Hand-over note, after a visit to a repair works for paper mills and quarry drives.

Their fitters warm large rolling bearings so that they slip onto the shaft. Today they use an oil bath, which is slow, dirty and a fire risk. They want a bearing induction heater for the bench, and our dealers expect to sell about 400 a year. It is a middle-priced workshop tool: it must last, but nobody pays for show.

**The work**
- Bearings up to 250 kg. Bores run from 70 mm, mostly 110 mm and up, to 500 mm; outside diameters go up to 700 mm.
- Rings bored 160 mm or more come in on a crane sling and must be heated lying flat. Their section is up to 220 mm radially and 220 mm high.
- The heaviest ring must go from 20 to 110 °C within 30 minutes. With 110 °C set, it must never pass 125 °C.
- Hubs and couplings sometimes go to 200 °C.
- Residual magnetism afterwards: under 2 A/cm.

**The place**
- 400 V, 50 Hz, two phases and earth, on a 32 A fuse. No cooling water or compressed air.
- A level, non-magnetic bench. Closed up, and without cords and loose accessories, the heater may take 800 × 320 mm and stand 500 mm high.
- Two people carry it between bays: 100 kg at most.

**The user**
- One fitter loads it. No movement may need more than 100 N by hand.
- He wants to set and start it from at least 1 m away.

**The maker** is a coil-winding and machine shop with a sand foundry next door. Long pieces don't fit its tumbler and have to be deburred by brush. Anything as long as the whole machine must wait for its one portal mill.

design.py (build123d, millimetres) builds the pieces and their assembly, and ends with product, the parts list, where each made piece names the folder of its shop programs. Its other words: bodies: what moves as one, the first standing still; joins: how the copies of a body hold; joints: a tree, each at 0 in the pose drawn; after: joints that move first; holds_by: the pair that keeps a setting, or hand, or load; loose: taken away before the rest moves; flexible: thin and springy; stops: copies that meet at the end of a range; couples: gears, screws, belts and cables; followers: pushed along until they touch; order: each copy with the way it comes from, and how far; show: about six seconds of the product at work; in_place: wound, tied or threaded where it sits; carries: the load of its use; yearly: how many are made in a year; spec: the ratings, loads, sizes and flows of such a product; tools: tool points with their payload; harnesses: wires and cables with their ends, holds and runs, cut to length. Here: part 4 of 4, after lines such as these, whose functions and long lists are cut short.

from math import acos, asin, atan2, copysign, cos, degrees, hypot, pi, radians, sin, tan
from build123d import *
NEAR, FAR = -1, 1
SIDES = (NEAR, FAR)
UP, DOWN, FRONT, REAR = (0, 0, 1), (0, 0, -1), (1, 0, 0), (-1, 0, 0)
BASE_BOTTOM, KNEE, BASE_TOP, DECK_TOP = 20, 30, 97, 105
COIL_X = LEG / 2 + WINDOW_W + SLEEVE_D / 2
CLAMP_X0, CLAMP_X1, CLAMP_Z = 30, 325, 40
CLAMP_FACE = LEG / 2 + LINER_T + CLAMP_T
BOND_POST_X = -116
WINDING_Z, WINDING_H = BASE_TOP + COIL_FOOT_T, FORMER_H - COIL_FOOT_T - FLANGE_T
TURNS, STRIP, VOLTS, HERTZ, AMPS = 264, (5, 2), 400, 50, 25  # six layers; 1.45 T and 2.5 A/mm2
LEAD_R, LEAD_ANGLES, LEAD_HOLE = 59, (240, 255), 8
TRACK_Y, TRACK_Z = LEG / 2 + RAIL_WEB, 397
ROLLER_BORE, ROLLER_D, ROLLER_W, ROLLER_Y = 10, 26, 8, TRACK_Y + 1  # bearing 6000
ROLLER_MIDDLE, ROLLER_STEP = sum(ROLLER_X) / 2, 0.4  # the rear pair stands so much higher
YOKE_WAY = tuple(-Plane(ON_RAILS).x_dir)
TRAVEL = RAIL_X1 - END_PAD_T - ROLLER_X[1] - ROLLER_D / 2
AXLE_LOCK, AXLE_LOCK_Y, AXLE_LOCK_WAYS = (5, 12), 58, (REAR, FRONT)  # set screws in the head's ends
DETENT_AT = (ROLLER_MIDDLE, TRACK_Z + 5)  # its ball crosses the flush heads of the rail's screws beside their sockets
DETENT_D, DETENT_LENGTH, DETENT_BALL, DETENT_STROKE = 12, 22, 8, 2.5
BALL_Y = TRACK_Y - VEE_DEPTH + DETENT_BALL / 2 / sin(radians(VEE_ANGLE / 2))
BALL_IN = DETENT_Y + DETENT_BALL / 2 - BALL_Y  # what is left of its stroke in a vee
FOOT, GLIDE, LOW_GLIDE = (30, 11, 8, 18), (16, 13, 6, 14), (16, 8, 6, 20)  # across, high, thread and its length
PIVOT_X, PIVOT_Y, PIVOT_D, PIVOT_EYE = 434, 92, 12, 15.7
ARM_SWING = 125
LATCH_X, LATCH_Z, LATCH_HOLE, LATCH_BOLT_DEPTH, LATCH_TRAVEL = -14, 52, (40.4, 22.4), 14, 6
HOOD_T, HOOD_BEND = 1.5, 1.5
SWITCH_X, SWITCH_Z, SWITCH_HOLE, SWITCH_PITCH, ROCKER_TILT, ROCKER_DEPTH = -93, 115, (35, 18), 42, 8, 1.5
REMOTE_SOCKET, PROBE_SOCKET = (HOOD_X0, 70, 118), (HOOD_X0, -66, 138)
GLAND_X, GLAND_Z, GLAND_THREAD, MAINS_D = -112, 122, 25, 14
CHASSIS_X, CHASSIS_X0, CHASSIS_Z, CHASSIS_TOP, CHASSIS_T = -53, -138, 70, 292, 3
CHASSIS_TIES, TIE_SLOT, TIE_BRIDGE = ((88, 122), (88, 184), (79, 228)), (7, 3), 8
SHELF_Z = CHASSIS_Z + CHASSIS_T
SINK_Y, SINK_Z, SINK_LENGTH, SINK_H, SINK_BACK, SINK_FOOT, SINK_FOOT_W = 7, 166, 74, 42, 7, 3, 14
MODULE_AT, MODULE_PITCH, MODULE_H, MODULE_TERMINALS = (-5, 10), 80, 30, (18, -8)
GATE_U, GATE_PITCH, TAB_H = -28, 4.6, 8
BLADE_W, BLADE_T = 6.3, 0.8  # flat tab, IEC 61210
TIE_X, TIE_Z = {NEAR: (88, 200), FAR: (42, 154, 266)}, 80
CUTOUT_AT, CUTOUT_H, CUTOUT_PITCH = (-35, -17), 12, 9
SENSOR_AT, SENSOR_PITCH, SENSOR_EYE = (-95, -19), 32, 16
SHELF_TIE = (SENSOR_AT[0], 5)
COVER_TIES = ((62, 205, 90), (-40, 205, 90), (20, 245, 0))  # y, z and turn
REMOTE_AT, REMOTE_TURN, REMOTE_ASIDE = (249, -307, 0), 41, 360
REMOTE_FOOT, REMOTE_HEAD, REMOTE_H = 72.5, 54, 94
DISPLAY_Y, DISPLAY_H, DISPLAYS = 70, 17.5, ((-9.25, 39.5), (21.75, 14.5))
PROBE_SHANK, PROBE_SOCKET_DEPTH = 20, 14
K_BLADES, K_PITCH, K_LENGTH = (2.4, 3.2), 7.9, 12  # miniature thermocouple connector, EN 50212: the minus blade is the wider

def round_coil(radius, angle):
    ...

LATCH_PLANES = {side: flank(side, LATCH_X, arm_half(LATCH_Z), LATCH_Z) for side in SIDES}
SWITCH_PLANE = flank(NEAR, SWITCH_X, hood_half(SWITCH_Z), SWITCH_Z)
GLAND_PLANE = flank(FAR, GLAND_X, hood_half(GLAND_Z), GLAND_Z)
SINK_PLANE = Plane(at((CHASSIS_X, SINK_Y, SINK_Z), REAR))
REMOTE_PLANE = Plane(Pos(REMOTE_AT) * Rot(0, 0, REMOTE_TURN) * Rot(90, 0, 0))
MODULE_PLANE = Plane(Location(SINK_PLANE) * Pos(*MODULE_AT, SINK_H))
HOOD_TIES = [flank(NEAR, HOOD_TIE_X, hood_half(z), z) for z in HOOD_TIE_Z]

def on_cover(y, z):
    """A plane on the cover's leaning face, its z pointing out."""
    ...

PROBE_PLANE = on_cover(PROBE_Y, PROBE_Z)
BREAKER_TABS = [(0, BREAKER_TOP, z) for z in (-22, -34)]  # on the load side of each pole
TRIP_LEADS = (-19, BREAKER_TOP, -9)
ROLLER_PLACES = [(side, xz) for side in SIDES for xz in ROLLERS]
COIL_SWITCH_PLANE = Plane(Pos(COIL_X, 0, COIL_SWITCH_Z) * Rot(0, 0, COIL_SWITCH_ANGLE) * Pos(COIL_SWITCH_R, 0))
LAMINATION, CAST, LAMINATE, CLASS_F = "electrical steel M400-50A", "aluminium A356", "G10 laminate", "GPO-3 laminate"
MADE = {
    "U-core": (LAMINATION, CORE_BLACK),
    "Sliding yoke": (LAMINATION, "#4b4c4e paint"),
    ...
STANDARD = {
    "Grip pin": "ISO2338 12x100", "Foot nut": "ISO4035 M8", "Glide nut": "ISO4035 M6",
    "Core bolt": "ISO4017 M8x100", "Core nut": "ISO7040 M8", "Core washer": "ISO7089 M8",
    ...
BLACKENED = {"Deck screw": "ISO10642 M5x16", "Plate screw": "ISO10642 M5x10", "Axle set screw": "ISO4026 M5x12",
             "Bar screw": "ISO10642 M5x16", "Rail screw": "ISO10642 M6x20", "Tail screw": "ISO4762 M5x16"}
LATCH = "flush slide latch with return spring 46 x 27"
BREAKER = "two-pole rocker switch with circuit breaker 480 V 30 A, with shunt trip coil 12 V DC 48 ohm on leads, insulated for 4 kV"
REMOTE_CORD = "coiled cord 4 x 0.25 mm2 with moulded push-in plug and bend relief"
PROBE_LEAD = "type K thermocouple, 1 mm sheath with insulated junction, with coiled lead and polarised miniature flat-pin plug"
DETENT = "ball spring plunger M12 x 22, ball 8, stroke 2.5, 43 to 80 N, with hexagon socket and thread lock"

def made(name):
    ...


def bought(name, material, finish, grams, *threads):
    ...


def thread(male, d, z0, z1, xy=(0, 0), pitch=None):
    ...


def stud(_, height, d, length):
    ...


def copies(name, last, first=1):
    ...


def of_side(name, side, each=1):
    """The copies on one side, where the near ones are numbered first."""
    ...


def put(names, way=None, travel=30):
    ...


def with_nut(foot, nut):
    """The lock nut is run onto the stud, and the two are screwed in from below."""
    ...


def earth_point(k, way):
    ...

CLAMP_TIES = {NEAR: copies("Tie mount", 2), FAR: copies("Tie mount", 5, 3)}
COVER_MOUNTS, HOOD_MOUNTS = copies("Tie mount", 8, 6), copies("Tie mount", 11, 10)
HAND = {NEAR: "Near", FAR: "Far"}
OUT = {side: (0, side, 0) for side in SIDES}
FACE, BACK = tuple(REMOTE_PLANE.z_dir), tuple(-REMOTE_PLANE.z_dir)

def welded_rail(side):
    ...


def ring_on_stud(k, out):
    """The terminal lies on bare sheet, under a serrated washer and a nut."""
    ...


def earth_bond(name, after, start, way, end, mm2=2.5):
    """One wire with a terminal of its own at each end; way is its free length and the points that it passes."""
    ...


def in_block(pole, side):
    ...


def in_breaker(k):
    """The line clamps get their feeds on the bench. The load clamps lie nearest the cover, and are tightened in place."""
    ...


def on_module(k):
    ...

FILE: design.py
def on_winding(k):
    """The leads are joined on the bench, before varnishing. They come down with the coil, and are tied in the open trough."""
    x, y = round_coil(LEAD_R, LEAD_ANGLES[k])
    return {"on": "Winding-1", "by": "weld", "at": (COIL_X + x, y, WINDING_Z), "out": DOWN, "after": "Winding-1"}


def on_tabs(name, width, plane, points, out):
    """Push-on sleeves, one on each tab."""
    pins = [plane.from_local_coords(point) for point in points]
    return {"on": name, "by": f"spade {width}", "at": tuple(sum(pins, Vector()) / len(pins)), "out": out, "pins": {str(k): tuple(pin) for k, pin in enumerate(pins, 1)}}


def with_leads(name, point, out, row):
    return {"on": name, "by": "lead", "at": tuple(point), "out": tuple(out), "row": tuple(row), "pitch": 1.6}


def on_sheet(mount, plane, along):
    """A tie on a mount inside the hood; the plane is the sheet's outer face."""
    return {"tie": mount, "at": tuple(plane.offset(-HOOD_T - 7.5).origin), "along": tuple(along)}


def cover_tie(k):
    y, z, turn = COVER_TIES[k]
    return on_sheet(COVER_MOUNTS[k], on_cover(y, z), Plane(Location(on_cover(y, z)) * Rot(0, 0, turn)).x_dir)


def on_board(reference, **more):
    return {"board": "Power board-1", "ref": reference, **more}

# Supply: two phases and earth, 400 V at 50 Hz or 460 V at 60 Hz, 25 A, by the mains cable to the terminal block and the first earth stud.
#   Coil, 25 A: L1 by the terminal block and the 30 A breaker; L2 by the same, the thyristor module and the current transformer's window.
#   Control feed, 0.06 A: as thick as the supply from the breaker's load side to J1 of the power board, which has a fuse in each phase
#     ahead of capacitor, varistor and transformer, and makes an unregulated 10 to 18 V, 0.2 A, and 5 V.
#   Gate leads: J2 fires the module; every way between them on the board is through a fusible resistor.
#   Sensor loom: thermal switches of coil (J3, XH 2) and sink (J4, VH 2), current transformer (J7, XH 3); no two plugs are alike.
#   Trip leads: J8 throws the breaker when a thermal switch opens, or when current flows without firing.
#   Socket leads: J5 to the remote (10 to 18 V, RS-485). Probe cable: J6, beside the amplifier's cold junction, to the probe's socket.
#   Earth: the chassis plate is screwed to bare posts of the base; bonds lead from it to the hood, from hood to cover, and from base to core.
#     The earthed core lies between the winding and the cheeks and slide.
CORD_CORES = (("+12V_REMOTE", "red", 0.12), ("GND", "black", 0.12), ("RS485_A", "yellow", 0.03), ("RS485_B", "blue", 0.03))
GLAND_WAY = tuple(GLAND_PLANE.z_dir)
HARNESSES = [
    {"name": "Mains cable", "after": "Gland nut-1",
     "ends": {"supply": {"by": "open", "at": (-285, 300, MAINS_D / 2 + 0.5), "out": (0.8, -0.6, 0)},
              "strip": {"by": "strip", "at": tuple(GLAND_PLANE.offset(-20).origin), "along": GLAND_WAY},
              "l1": in_block(-1, FAR), "l2": in_block(1, FAR), "pe": ring_on_stud(1, (0.6, 0.8, 0))},
     "holds": {"gland": {"by": "Mains gland-1", "at": tuple(GLAND_PLANE.offset(10).origin), "along": GLAND_WAY}},
     "runs": [["supply", 295, (-160, 208, 85), "gland", 30, "strip"], *[{"via": ["strip", 100, core], "cover": "sleeve"} for core in ("l1", "l2")], ["strip", 122, (-130, 66, 118), (-112, 48, 96), "pe"]],
     "wires": [["L1", "strip.1", "l1.1", "6 mm2 brown", AMPS], ["L2", "strip.2", "l2.1", "6 mm2 black", AMPS], ["PE", "strip.3", "pe.1", "6 mm2 green-yellow"]],
     "cables": [{"kind": "3x6 rubber cable", "d": MAINS_D, "from": "supply", "to": "strip",
                 "cores": [["L1", "1", "1", "brown", AMPS], ["L2", "2", "2", "black", AMPS], ["PE", "3", "3", "green-yellow"]]}]},
    *[{"name": f"Switch feed {net}", "after": "Switch screw-1", "ends": {"block": in_block(pole, NEAR), "switch": in_breaker(k)},
       "runs": [["block", length, "switch"]], "wires": [[net, "block.1", "switch.1", f"6 mm2 {colour} 600 V", AMPS]]}
      for k, (net, pole, colour, length) in enumerate((("L1", -1, "brown", 55), ("L2", 1, "black", 53)))],
    {"name": "Module feed", "after": "Switch screw-1", "ends": {"switch": in_breaker(3), "module": on_module(0)},
     "runs": [["switch", 90, (-118, -28, 124), "module"]], "wires": [["L2 switched", "switch.1", "module.1", "6 mm2 black 600 V", AMPS]]},
    {"name": "Coil leads", "after": "@coil",
     "ends": {"start": on_winding(0), "finish": on_winding(1), "switch": in_breaker(2), "module": on_module(1)},
     "holds": {**{f"t{k}": {"tie": f"Tie mount-{k}", "at": (x, -CLAMP_FACE - 10, TIE_Z), "along": FRONT} for k, x in enumerate(TIE_X[NEAR], 1)},
               "t9": {"tie": "Tie mount-9", "at": (*SHELF_TIE, SHELF_Z + 9), "along": OUT[FAR], "after": "Terminal screw-1"},
               "pair": {"at": (248, -55, TIE_Z), "along": FRONT}, "fork": {"at": (-20, -62, TIE_Z + 3), "along": FRONT}},
     "runs": [["start", 119, (300, -52, 76), "pair"], ["finish", 130, (305, -62, 76), "pair"], ["pair", 49, "t2", 114, "t1", 112, (5, -63.5, TIE_Z + 3), "fork"],
              ["fork", 120, (-70, -62, 87), (-104, -46, 92), "switch"],
              ["fork", 128, (-72, -50, 83), (*SENSOR_AT, SHELF_Z + SENSOR_EYE), "t9", 104, (-106, 26, 110), "module"]],
     "wires": [["L1 switched", "switch.1", "start.1", "6 mm2 brown silicone 600 V", AMPS], ["Coil", "module.1", "finish.1", "6 mm2 black silicone 600 V", AMPS]]},
    earth_bond("Hood bond", "Hood screw-1", ring_on_stud(2, OUT[FAR]), [120, (-84, 76, 98), (-58, 108, 94)], ring_on_stud(4, UP), mm2=6),  # as thick as the supply, whose gland and breaker the hood holds
    earth_bond("Cover bond", "Hood screw-1", ring_on_stud(3, UP), [150, (-68, -112, 84), (-100, -106, 58), (-130, -102, 84)], ring_on_stud(5, UP)),
    earth_bond("Core bond", "Bond screw-1", ring_on_stud(6, REAR), [43, (-85, 5, 45)],
               {"on": "Bond screw-1", "by": "ring M5", "at": (BOND_POST_X, 0, CLAMP_Z), "out": FRONT, "row": UP}, mm2=6),
    {"name": "Control feed", "after": "Switch screw-1",
     "ends": {"switch": on_tabs("Main switch-1", BLADE_W, SWITCH_PLANE, BREAKER_TABS, tuple(SWITCH_PLANE.y_dir)), "board": on_board("J1")},
     "runs": [["switch", 63, "board"]],
     "wires": [["L1", "switch.1", "board.2", "6 mm2 brown 600 V", 0.06], ["L2", "switch.2", "board.1", "6 mm2 black 600 V", 0.06]]},
    {"name": "Trip leads", "after": "Switch screw-1",
     "ends": {"coil": with_leads("Main switch-1", SWITCH_PLANE.from_local_coords(TRIP_LEADS), SWITCH_PLANE.y_dir, FRONT), "board": on_board("J8")},
     "holds": {f"t{k}": on_sheet(mount, plane, plane.y_dir) for k, (mount, plane) in enumerate(zip(HOOD_MOUNTS, HOOD_TIES), 1)},
     "runs": [{"via": ["coil", 44, "t1", 65, "t2", 70, (-108, -76, 272), "board"], "cover": "sleeve"}],
     "wires": [["+12V", "board.1", "coil.1", "AWG22 red 600 V", 0.3], ["TRIP", "board.2", "coil.2", "AWG22 black 600 V", 0.3]]},
    {"name": "Gate leads", "after": "Board screw-1",
     "ends": {"module": on_tabs("Thyristor module-1", 2.8, MODULE_PLANE, [(GATE_U, (1.5 - k) * GATE_PITCH, MODULE_H - 3) for k in range(4)], REAR), "board": on_board("J2")},
     "runs": [["module", 100, (-136, 26, 200), "board"]],
     "wires": [[net, f"board.{k}", f"module.{k}", f"0.5 mm2 {colour} 600 V", 0.1] for k, (net, colour) in enumerate((("K1", "red"), ("G1", "yellow"), ("G2", "white"), ("K2", "orange")), 1)]},
    {"name": "Sensor loom", "after": "@coil",
     "ends": {"coil": with_leads("Coil thermal switch-1", COIL_SWITCH_PLANE.origin, DOWN, COIL_SWITCH_PLANE.y_dir),
              "current": with_leads("Current transformer-1", (SENSOR_AT[0] + 9, SENSOR_AT[1] + 6, SHELF_Z + 7), OUT[FAR], UP),
              "sink": on_tabs("Sink thermal switch-1", 4.8, SINK_PLANE, [(CUTOUT_AT[0] + end * CUTOUT_PITCH / 2, CUTOUT_AT[1], SINK_H + CUTOUT_H) for end in SIDES], REAR),
              "j3": on_board("J3", after="Board screw-1"), "j4": on_board("J4", after="Board screw-1"), "j7": on_board("J7", after="Board screw-1")},
     "holds": {**{f"t{k}": {"tie": f"Tie mount-{k}", "at": (x, CLAMP_FACE + 7, TIE_Z), "along": FRONT} for k, x in enumerate(TIE_X[FAR], 3)},
               **{f"c{k}": {"tie": "Chassis plate-1", "at": (CHASSIS_X - 3, y, z), "along": UP, "after": "Board screw-1"} for k, (y, z) in enumerate(CHASSIS_TIES, 1)}},
     "runs": [{"via": ["coil", 262, (334, 42, 105), (315, 48, 81), "t5", 115, "t4", 115, "t3", 150, (0, 63.5, 83), (-52, 62, 94), "c1"], "cover": "sleeve"},
              ["current", 130, (-74, 15, 83), (-58, 60, 92), "c1"], ["c1", 64, "c2", 47, "c3"], ["sink", 120, (-118, 65, 152), (-70, 88, 162), "c2"],
              ["c3", 60, (-82, 76, 252), "j3"], ["c3", 70, (-90, 78, 242), "j4"], ["c3", 60, (-80, 76, 240), "j7"]],
     "wires": [["+5V", "j3.1", "coil.1", "AWG24 white PTFE 600 V", 0.02], ["COIL_COOL", "j3.2", "coil.2", "AWG24 white PTFE 600 V", 0.02],
               ["COIL_COOL", "j4.1", "sink.1", "AWG22 grey 600 V", 0.02], ["BOTH_COOL", "j4.2", "sink.2", "AWG22 grey 600 V", 0.02],
               ["CT", "j7.1", "current.1", "AWG24 violet 600 V", 0.025], ["HALF", "j7.3", "current.2", "AWG24 blue 600 V", 0.025]]},
    {"name": "Socket leads", "after": "Tie mount-6",
     "ends": {"remote": with_leads("Socket-1", Vector(REMOTE_SOCKET) + Vector(12, 0, 0), FRONT, OUT[FAR]), "j5": on_board("J5", after="Hood cover-1")},
     "holds": {"t6": cover_tie(0)},
     "runs": [["remote", 95, (-132, 68, 150), "t6", 125, (-112, 74, 235), "j5"]],
     "wires": [[net, f"j5.{k}", f"remote.{k}", f"AWG24 {colour} 600 V", amps] for k, (net, colour, amps) in enumerate(CORD_CORES, 1)]},
    {"name": "Probe cable", "after": "Tie mount-6",
     "ends": {"probe": {"on": "Probe socket-1", "by": "screw", "at": tuple(Vector(PROBE_SOCKET) + Vector(PROBE_SOCKET_DEPTH, 0, 0)), "out": FRONT, "row": OUT[NEAR], "pitch": K_PITCH},
              "j6": on_board("J6", after="Hood cover-1")},
     "holds": {"t7": cover_tie(1), "t8": cover_tie(2)},
     "runs": [["probe", 85, (-126, -56, 170), "t7", 85, "t8", 110, (-112, 66, 258), "j6"]],
     "cables": [{"kind": "2x0.22 type K extension cable", "d": 3, "from": "probe", "to": "j6", "cores": [["PROBE_PLUS", "1", "1", "green"], ["PROBE_MINUS", "2", "2", "white"]]}]},
    # These are the coiled cord's own cores, which run on to its plug
    {"name": "Cord cores", "after": "Bend relief-1",
     "ends": {"cord": with_leads("Bend relief-1", REMOTE_PLANE.from_local_coords((0, REMOTE_H - 5)), DOWN, REMOTE_PLANE.x_dir), "board": {"board": "Remote board-1", "ref": "J1"}},
     "runs": [["cord", 50, tuple(REMOTE_PLANE.from_local_coords((0, DISPLAY_Y, -5))), "board"]],
     "wires": [[net, f"cord.{k}", f"board.{k}", f"AWG24 {colour}", amps] for k, (net, colour, amps) in enumerate(CORD_CORES, 1)]},
]

product = {
    "name": "Bearing induction heater with sliding yoke",
    "yearly": 400,
    "pieces": {
        **{name: made(name) for name in MADE},
        "Coil wrap": {**made("Coil wrap"), "flexible": True},  # while it is wound; the varnish makes it hard
        **{name: {"bought": size} for name, size in STANDARD.items()},
        **{name: {"bought": size, "finish": "blackened steel"} for name, size in BLACKENED.items()},
        "Insulating washer": bought("glass-epoxy insulating washer 8.4 x 16 x 1.6", LAMINATE, "#b9c48f plastic", 0.4),
        "Cheek washer": bought("glass-epoxy insulating washer 8.4 x 15 x 1.6", LAMINATE, "black plastic", 0.4),
        "Pivot washer": bought("large washer ISO 7093 5.3 x 15 x 1.2", "mild steel S235", "zinc steel", 1.5),
        "Earth washer": bought("serrated lock washer DIN 6798 A 5.3", "spring steel", "zinc steel", 0.3),
        "Tie mount": bought("self-adhesive cable tie mount 19 x 19", "PA6", "white plastic", 1),
        "Wave washer": {**bought("wave spring washer 12.2 x 22, free height 1.6, 60 N at 0.6", "stainless spring steel 301", "stainless steel", 0.5), "flexible": True},
        "Cheek pin": bought("slotted spring pin ISO 8752 5 x 20", "spring steel", "blackened steel", 2),
        "Deck pin": bought("slotted spring pin ISO 8752 5 x 12", "spring steel", "blackened steel", 1.2),
        # The base is levelled on its feet; the glides are then let down onto a 0.2 feeler on the bench, and all eight are locked.
        "Foot": bought("levelling foot 30 x 11 for 5 kN, with non-slip sole and steel stud M8 x 18", "PA6-GF30", "black plastic", 20, stud(*FOOT)),
        "Arm glide": bought("adjustable glide 16 x 13 with steel stud M6 x 14", "PA6", "black plastic", 7, stud(*GLIDE)),
        "Hinge glide": bought("adjustable glide 16 x 8 with steel stud M6 x 20", "PA6", "black plastic", 7, stud(*LOW_GLIDE)),
        "Detent plunger": bought(DETENT, "free-cutting steel 11SMnPb30", "blackened steel", 10, thread(True, DETENT_D, DETENT_LENGTH, 0)),
        "Detent ball": bought(DETENT, "bearing steel 100Cr6", "steel", 2),
        "Latch housing": bought(LATCH, "ABS", "black plastic", 7),
        "Latch bezel": bought(LATCH, "ABS", "#454648 plastic", 1),
        "Latch slider": bought(LATCH, "ABS", "black plastic", 6),
        "Main switch": bought(BREAKER, "PBT-GF30 V0", "black plastic", 135, *[thread(False, 3, -HOOD_T, -HOOD_T - 6, (end * SWITCH_PITCH / 2, 0)) for end in SIDES]),
        "Switch rocker": bought(BREAKER, "PA6 V0", "#3a3b3d plastic", 3),
        "Thyristor module": bought("antiparallel thyristor module 1600 V 60 A, insulated base 93 x 20", "PBT-GF30 V0", "white plastic", 95,
                                   *[thread(False, 5, MODULE_H, MODULE_H - 9, (u, 0)) for u in MODULE_TERMINALS]),
        "Coil thermal switch": bought("flat thermal switch 130 C, normally closed, insulated for 2 kV, with leads", "PPS-GF40", "white plastic", 2),
        "Sink thermal switch": bought("stud thermal switch 85 C, normally closed", "bakelite", "black plastic", 6, thread(True, 4, 0, -6)),
        "Terminal block": bought("two-pole terminal block 10 mm2 500 V 57 A", "PA6 V0", "#d8d2bd plastic", 28),
        "Current transformer": bought("window current transformer 50 A 1000:1 with leads", "PBT-GF30 V0", "#2b4f8f plastic", 25),
        "Mains gland": bought("cable gland M25 x 1.5 with strain relief", "PA6", "black plastic", 20, thread(True, GLAND_THREAD, 0, -9, pitch=1.5)),
        "Gland nut": bought("lock nut M25 x 1.5", "PA6", "black plastic", 4, thread(False, GLAND_THREAD, 0, 6, pitch=1.5)),
        "Carrying handle": bought("bow handle, 117 mm centres, for M8 screws", "PA6-GF30", "black plastic", 85),
        "Socket": bought("round push-in panel socket, 4 poles, with leads", "PA6-GF30", "black plastic", 14, thread(True, 16, 0, -12, pitch=1.5)),
        "Socket nut": bought("lock nut M16 x 1.5", "brass C360", "nickel", 3, thread(False, 16, 0, 3, pitch=1.5)),
        "Probe socket": bought("polarised miniature type K panel socket with screw terminals", "PA6-GF30", "black plastic", 8, thread(True, PROBE_SHANK, 0, -PROBE_SOCKET_DEPTH, pitch=1.5)),
        "Probe socket nut": bought("lock nut M20 x 1.5", "PA6", "black plastic", 1, thread(False, PROBE_SHANK, 0, 5, pitch=1.5)),
        "Remote plug": bought(REMOTE_CORD, "PVC", "black plastic", 12),
        "Remote cord": bought(REMOTE_CORD, "TPU", "black plastic", 115),
        "Bend relief": bought(REMOTE_CORD, "TPU", "black plastic", 4),
        "Probe plug": bought(PROBE_LEAD, "PA6-GF30", "black plastic", 5),
        "Probe lead": bought(PROBE_LEAD, "silicone", "black rubber", 14),
        "Thermocouple": bought(PROBE_LEAD, "stainless steel 304", "stainless steel", 0.5),
        "Probe magnet": bought("samarium-cobalt ring magnet 18 x 8 x 5", "magnet", "nickel", 8.5),
    },
    "bodies": {
        "frame": ["Base-1"],
        "slide": ["Sliding yoke-1", "Near rail-1", "Far rail-1", *copies("Yoke insert", 6), *copies("Cross bar", 2), *copies("Rail end plate", 2), *copies("End pad", 2),
                  *copies("Rail screw", 6), *copies("Bar screw", 2), *copies("Stop buffer", 2), *copies("Tail screw", 2)],
        **{f"roller {k}": [f"Roller-{k}"] for k in range(1, 5)},
        "detent": ["Detent ball-1"],
        **{f"{hand.lower()} arm": [f"{hand} arm-1", f"{hand} arm plate-1", *of_side("Plate screw", side, 2), *of_side("Lug screw", side, 2), *of_side("Glide nut", side, 2),
                                   *[of_side(name, side)[0] for name in ("Hinge lug", "Pivot pin", "Pivot screw", "Pivot washer", "Wave washer", "Arm glide", "Hinge glide", "Latch housing", "Latch bezel")]]
           for side, hand in HAND.items()},
        **{f"{hand.lower()} latch": of_side("Latch slider", side) for side, hand in HAND.items()},
        "rocker": ["Switch rocker-1"],
        "remote": ["Remote front-1", "Remote back-1", "Keypad foil-1", "Display filter-1", "Remote board-1", "Remote plug-1", "Remote cord-1", "Bend relief-1",
                   *copies("Remote board screw", 4), *copies("Shell screw", 4), *copies("Remote magnet", 2)],
    },
    "joins": [
        ["Grip pin-1", "Base-1", "glue"], ["Grip plug-1", "Base-1", "glue"], ["Carrying grip-1", "Grip pin-1", "glue"], ["Small yoke-1", "Base-1", "rests"],
        *[[name, "Base-1", "press"] for name in (*copies("Pivot bush", 4), *copies("Deck pin", 2))],
        ["Core tab-1", "U-core-1", "weld"], *[[*of_side("Rail end plate", side), f"{hand} rail-1", "weld"] for side, hand in HAND.items()],  # TIG
        *[[f"{soft}-{k}", f"{seat}-{k}", "glue"] for soft, seat in (("End pad", "Rail end plate"), ("Stop buffer", "Tail screw")) for k in (1, 2)],
        # the coil is held by its baked varnish
        *[[name, "Coil former-1", "glue"] for name in ("Winding-1", "Coil thermal switch-1", "Coil foot-1", "Coil flange-1")], ["Coil wrap-1", "Winding-1", "glue"],
        *[[name, "U-core-1", "glue"] for name in ("Deck bearer-1", *copies("Coil stave", 2), *copies("Wedge ramp", 2))],
        *[[f"Coil wedge-{k}", f"Wedge ramp-{k}", "glue"] for k in (1, 2)],  # a dab of varnish
        *[[name, clamp, "glue"] for side, clamp in zip(SIDES, copies("Core clamp", 2)) for name in CLAMP_TIES[side]],
        *[[name, "Hood cover-1", "glue"] for name in COVER_MOUNTS], ["Tie mount-9", "Chassis plate-1", "glue"], *[[name, "Hood-1", "glue"] for name in HOOD_MOUNTS],
        *[[name, "Sliding yoke-1", "glue"] for name in copies("Yoke insert", 6)],
        *[[name, f"{hand} cheek-1", "press"] for side, hand in HAND.items() for name in of_side("Cheek pin", side, 2)],
        *[[f"Roller inner ring-{k}", f"Roller axle-{k}", "press"] for k in range(1, 5)],
        # these are self-clinching: the sheet flows into an undercut that is not drawn
        *[[name, "Chassis plate-1", "press"] for name in (*copies("Standoff", 6), *copies("Earth stud", 2), *copies("Chassis nut", 8))],
        *[[name, "Hood-1", "press"] for name in (*copies("Clinch nut", 2), *copies("Earth stud", 4, 3))],
        ["Earth stud-5", "Hood cover-1", "press"], ["Earth stud-6", "Core tab-1", "press"],
        *[[name, "Remote front-1", "glue"] for name in ("Keypad foil-1", "Display filter-1")],
        *[[name, "Remote back-1", "glue"] for name in copies("Remote magnet", 2)],
        ["Probe magnet-1", "Probe body-1", "glue"], ["Probe collar-1", "Thermocouple-1", "glue"],  # set in ceramic cement
        ["Probe tip-1", "Thermocouple-1", "crimp"],
        ["Probe magnet-1", "Hood cover-1", "magnet"],
    ],
    "joints": [
        {"name": "yoke", "type": "slide", "on": "frame", "moves": "slide", "at": [ROLLER_MIDDLE, 0, TRACK_Z], "axis": YOKE_WAY, "range": [0, TRAVEL],
         "holds_by": ["Detent ball-1", "Far rail-1"]},
        {"name": "detent", "type": "slide", "on": "frame", "moves": "detent", "at": [DETENT_AT[0], BALL_Y, DETENT_AT[1]], "axis": OUT[FAR], "range": [BALL_IN - DETENT_STROKE, BALL_IN]},
        *[{"name": f"roller {k}", "type": "hinge", "on": "frame", "moves": f"roller {k}", "at": [x, side * (ROLLER_Y + ROLLER_W / 2), z], "axis": OUT[FAR]}
          for k, (side, (x, z)) in enumerate(ROLLER_PLACES, 1)],
        *[{"name": f"{hand.lower()} arm", "type": "hinge", "on": "frame", "moves": f"{hand.lower()} arm", "at": [PIVOT_X, side * PIVOT_Y, BASE_TOP], "axis": [0, 0, -side],
           "range": [0, ARM_SWING], "after": {f"{hand.lower()} latch": LATCH_TRAVEL}, "holds_by": [*of_side("Wave washer", side), "Pivot bush-3" if side == NEAR else "Pivot bush-4"]}
          for side, hand in HAND.items()],
        *[{"name": f"{hand.lower()} latch", "type": "slide", "on": f"{hand.lower()} arm", "moves": f"{hand.lower()} latch", "at": tuple(LATCH_PLANES[side].origin), "axis": FRONT,
           "range": [0, LATCH_TRAVEL], "holds_by": [*of_side("Latch slider", side), *of_side("Latch housing", side)]} for side, hand in HAND.items()],
        {"name": "main switch", "type": "hinge", "on": "frame", "moves": "rocker", "at": tuple(SWITCH_PLANE.offset(-ROCKER_DEPTH).origin), "axis": tuple(-SWITCH_PLANE.y_dir),
         "range": [0, 2 * ROCKER_TILT], "holds_by": ["Switch rocker-1", "Main switch-1"]},
        {"name": "remote", "type": "slide", "on": "frame", "moves": "remote", "at": REMOTE_SOCKET, "axis": REAR, "range": [0, REMOTE_ASIDE], "loose": True},
    ],
    # The front rollers idle for the first 51 mm, and all four turn the other way once the slide has rocked onto its tail
    "couples": [{"follows": f"roller {k}", "drive": "yoke", "between": [f"Roller-{k}", f"{HAND[side]} rail-1"], "friction": True,
                 "ratio": copysign(360 / (pi * ROLLER_D), ROLLER_MIDDLE - x)} for k, (side, (x, _)) in enumerate(ROLLER_PLACES, 1)],
    "followers": [{"joint": "detent", "between": ["Detent ball-1", "Far rail-1", *of_side("Rail screw", FAR, 3)], "toward": -1}],
    "stops": [
        {"joint": "yoke", "at": 0, "between": ["Stop buffer-1", "Roller-1"]},
        {"joint": "yoke", "at": TRAVEL, "between": ["End pad-1", "Roller-2"]},
        *[{"joint": "detent", "at": end, "between": ["Detent ball-1", "Detent plunger-1"]} for end in (BALL_IN - DETENT_STROKE, BALL_IN)],
        *[{"joint": f"{hand.lower()} arm", "at": 0, "between": [f"{hand} arm plate-1", "Deck-1"]} for hand in HAND.values()],
        *[{"joint": f"{hand.lower()} arm", "at": ARM_SWING, "between": [f"{hand} arm-1", "Base-1"]} for hand in HAND.values()],
        *[{"joint": f"{hand.lower()} latch", "at": end, "between": [*of_side("Latch slider", side), *of_side("Latch housing", side)]} for side, hand in HAND.items() for end in (0, LATCH_TRAVEL)],
    ],
    "order": [
        put("Base-1"), *[step for pair in zip(copies("Foot", 4), copies("Foot nut", 4)) for step in with_nut(*pair)],
        put([*copies("Pivot bush", 2), *copies("Deck pin", 2)], UP), put(copies("Pivot bush", 4, 3), DOWN),
        put("Carrying grip-1", FRONT, 50), put("Grip pin-1", OUT[FAR], 140), put("Grip plug-1", OUT[FAR]),
        {"group": "core", "steps": [
            {"group": "earthed core", "steps": [
                put("U-core-1"), {"group": "core tab", "steps": [put("Core tab-1"), put("Earth stud-6", DOWN)]}, put("@core tab", REAR)]},
            put("@earthed core"), put(copies("Bolt sleeve", 4), OUT[NEAR], 90),
            *[put(of_side(name, side, each), OUT[side]) for side in SIDES for name, each in (("Core liner", 1), ("Core clamp", 1), ("Insulating washer", 4), ("Core washer", 4))],
            put(copies("Core bolt", 4), OUT[NEAR], 110), put(copies("Core nut", 4), OUT[FAR]), put("Deck bearer-1", UP),
            *map(put, copies("Coil stave", 2), (FRONT, REAR)), *[put(of_side("Wedge ramp", side), OUT[side]) for side in SIDES]]},
        put("@core", UP, 90), put([*copies("Clamp washer", 6), "Earth washer-7"], UP, 80), put(copies("Clamp screw", 6), UP, 80), *earth_point(6, UP), put("Bond screw-1", UP, 80),
        *[put(CLAMP_TIES[side], OUT[side], 15) for side in SIDES],
        {"group": "coil", "steps": [
            put("Coil former-1"), put("Coil foot-1", DOWN), put("Coil flange-1", UP),
            *[{"put": [name], "in_place": "wound"} for name in ("Winding-1", "Coil wrap-1")], put("Coil thermal switch-1", UP, 80)]},
        put("@coil", UP, 280), put(copies("Coil wedge", 2), UP, 260), put("Deck-1", UP, 280), put(copies("Deck screw", 2), UP),
        put("Sleeve seal-1", UP, 270), put("Coil sleeve-1", UP, 270), put("Coil cap-1", UP), put(copies("Cap screw", 2), UP),
        {"group": "chassis", "steps": [
            put("Chassis plate-1"), put([*copies("Standoff", 6), *copies("Chassis nut", 6)], FRONT), put([*copies("Chassis nut", 8, 7), *copies("Earth stud", 2)], DOWN),
            put("Terminal block-1", REAR), put(copies("Block screw", 2), REAR), *earth_point(1, UP), *earth_point(2, UP),
            put(["Current transformer-1", "Tie mount-9"], UP), put(copies("Shelf screw", 2), UP)]},
        put("@chassis", UP, 50), put(copies("Chassis screw", 4), UP, 50),
        put("Heat sink-1", REAR), put(copies("Sink screw", 4), REAR), put(["Thyristor module-1", "Sink thermal switch-1"], REAR), put(copies("Module screw", 2), REAR),
        put(copies("Terminal screw", 2), REAR), put("Power board-1", REAR), put(copies("Board screw", 6), REAR),
        {"group": "hood", "steps": [
            put("Hood-1"), put(copies("Clinch nut", 2), DOWN), put(copies("Earth stud", 4, 3), FRONT), *earth_point(3, REAR), *earth_point(4, REAR), put(HOOD_MOUNTS, OUT[FAR])]},
        put("@hood", UP, 280), put(copies("Hood screw", 4), UP, 20),
        put("Mains gland-1", tuple(GLAND_PLANE.z_dir)), put("Gland nut-1", tuple(-GLAND_PLANE.z_dir), 12),
        {"group": "breaker", "steps": [put(["Main switch-1", "Switch rocker-1"])]},
        {"put": ["@breaker"], "path": [tuple(SWITCH_PLANE.z_dir * -9), (0, 0, 6), (-110, 0, 0)]}, put(copies("Switch screw", 2), tuple(SWITCH_PLANE.z_dir)),
        {"group": "cover", "steps": [
            put("Hood cover-1"), put("Earth stud-5", REAR), *earth_point(5, FRONT),
            put(["Socket-1", "Probe socket-1"], REAR), put(["Socket nut-1", "Probe socket nut-1"], FRONT), put(COVER_MOUNTS, FRONT)]},
        put("@cover", REAR, 120), put(copies("Cover screw", 2), UP), put("Carrying handle-1", REAR), put(copies("Handle screw", 2), REAR, 70),
        {"group": "slide", "steps": [
            put("Sliding yoke-1"), *[put(of_side("Yoke insert", side, 3), OUT[side]) for side in SIDES],
            welded_rail(NEAR), put("@Near rail", OUT[NEAR]), put(copies("Cross bar", 2), OUT[FAR]), welded_rail(FAR), put("@Far rail", OUT[FAR]),
            *[put(of_side(name, side, each), OUT[side]) for side in SIDES for name, each in (("Rail screw", 3), ("Bar screw", 1), ("Tail screw", 1), ("Stop buffer", 1), ("End pad", 1))]]},
        put("@slide", UP, 50), put(copies("Leg sleeve", 2), OUT[NEAR], 80),
        *[step for side, hand in HAND.items() for step in (
            {"group": f"{hand} cheek", "steps": [
                put(f"{hand} cheek-1"), put(of_side("Roller axle", side, 2), OUT[-side]), *map(put, of_side("Axle set screw", side, 2), AXLE_LOCK_WAYS),
                put(of_side("Guide shim", side), OUT[-side]), put(f"{hand} guide plate-1", OUT[-side]), put(of_side("Guide screw", side, 2), OUT[-side]),
                *[put(list(rings), OUT[-side]) for rings in zip(of_side("Roller inner ring", side, 2), of_side("Roller", side, 2))]]},
            put(f"@{hand} cheek", OUT[side]))],
        put(copies("Cheek washer", 2), OUT[NEAR]), put(copies("Cheek bolt", 2), OUT[NEAR], 110), *[put(of_side("Cheek pin", side, 2), OUT[side]) for side in SIDES],
        put(["Detent plunger-1", "Detent ball-1"], OUT[FAR]), put("Small yoke-1", UP, 80),
        *[step for side, hand in HAND.items() for step in (
            {"group": f"{hand} arm", "steps": [
                put(f"{hand} arm-1"), put(f"{hand} arm plate-1", UP), put(of_side("Plate screw", side, 2), UP),
                *with_nut(*of_side("Arm glide", side), of_side("Glide nut", side, 2)[0]),
                {"put": [*of_side("Latch housing", side), *of_side("Latch slider", side)], "path": [tuple(LATCH_PLANES[side].z_dir * -8), (-60, 0, 0)]},
                put(of_side("Latch bezel", side), tuple(LATCH_PLANES[side].z_dir))]},
            {"put": [f"@{hand} arm"], "path": [(4.6, 0, 0), (0, side * 90, 0)]}, put(of_side("Pivot pin", side), UP, 100),
            *[put(of_side(name, side, each), DOWN, 20)
              for name, each in (("Wave washer", 1), ("Hinge lug", 1), ("Lug screw", 2), ("Pivot washer", 1), ("Pivot screw", 1))],
            *with_nut(*of_side("Hinge glide", side), of_side("Glide nut", side, 2)[1]))],
        {"group": "remote", "steps": [
            put("Remote front-1"), put("Display filter-1", FACE), put("Keypad foil-1", FACE), put("Remote board-1", BACK), put(copies("Remote board screw", 4), BACK),
            put(["Bend relief-1", "Remote cord-1", "Remote plug-1"], BACK),
            {"group": "remote back", "steps": [put("Remote back-1"), put(copies("Remote magnet", 2), FACE)]},
            put("@remote back", BACK), put(copies("Shell screw", 4), BACK)]},
        put("@remote", REAR, 15),
        {"group": "probe", "steps": [
            put(["Thermocouple-1", "Probe lead-1", "Probe plug-1"]),
            *[put(f"Probe {name}-1", tuple(-PROBE_PLANE.z_dir)) for name in ("body", "spring", "collar", "tip", "magnet")]]},
        put("@probe", REAR, 15),
    ],
    "harnesses": HARNESSES,
    "show": [
        {"move": {"near latch": LATCH_TRAVEL, "far latch": LATCH_TRAVEL, "remote": REMOTE_ASIDE}, "seconds": 0.7},
        {"move": {"near arm": ARM_SWING, "far arm": ARM_SWING}, "seconds": 1.6},
        {"move": {"yoke": TRAVEL, "near latch": 0, "far latch": 0, "remote": 0}, "seconds": 1.6},
        {"move": {"yoke": 0}, "seconds": 1.6},
        {"move": {"main switch": 2 * ROCKER_TILT}, "seconds": 0.3},
        {"light": True, "seconds": 1},
    ],
    "tools": [{"on": "Deck-1", "at": [COIL_X, 0, DECK_TOP], "payload_kg": 300}],
    "carries": [{"on": ["Deck-1", "Near arm plate-1", "Far arm plate-1"], "newtons": 2950}],
    "spec": {"volts": VOLTS, "watts": 10000, "grams": 86000, "size": [None, None, 440],
             "work": [{"drive": "yoke", "by": "hand", "out": "yoke", "travel": TRAVEL}],
             "mates": [["Roller axle-1", "shaft seat 6000"]]},
}
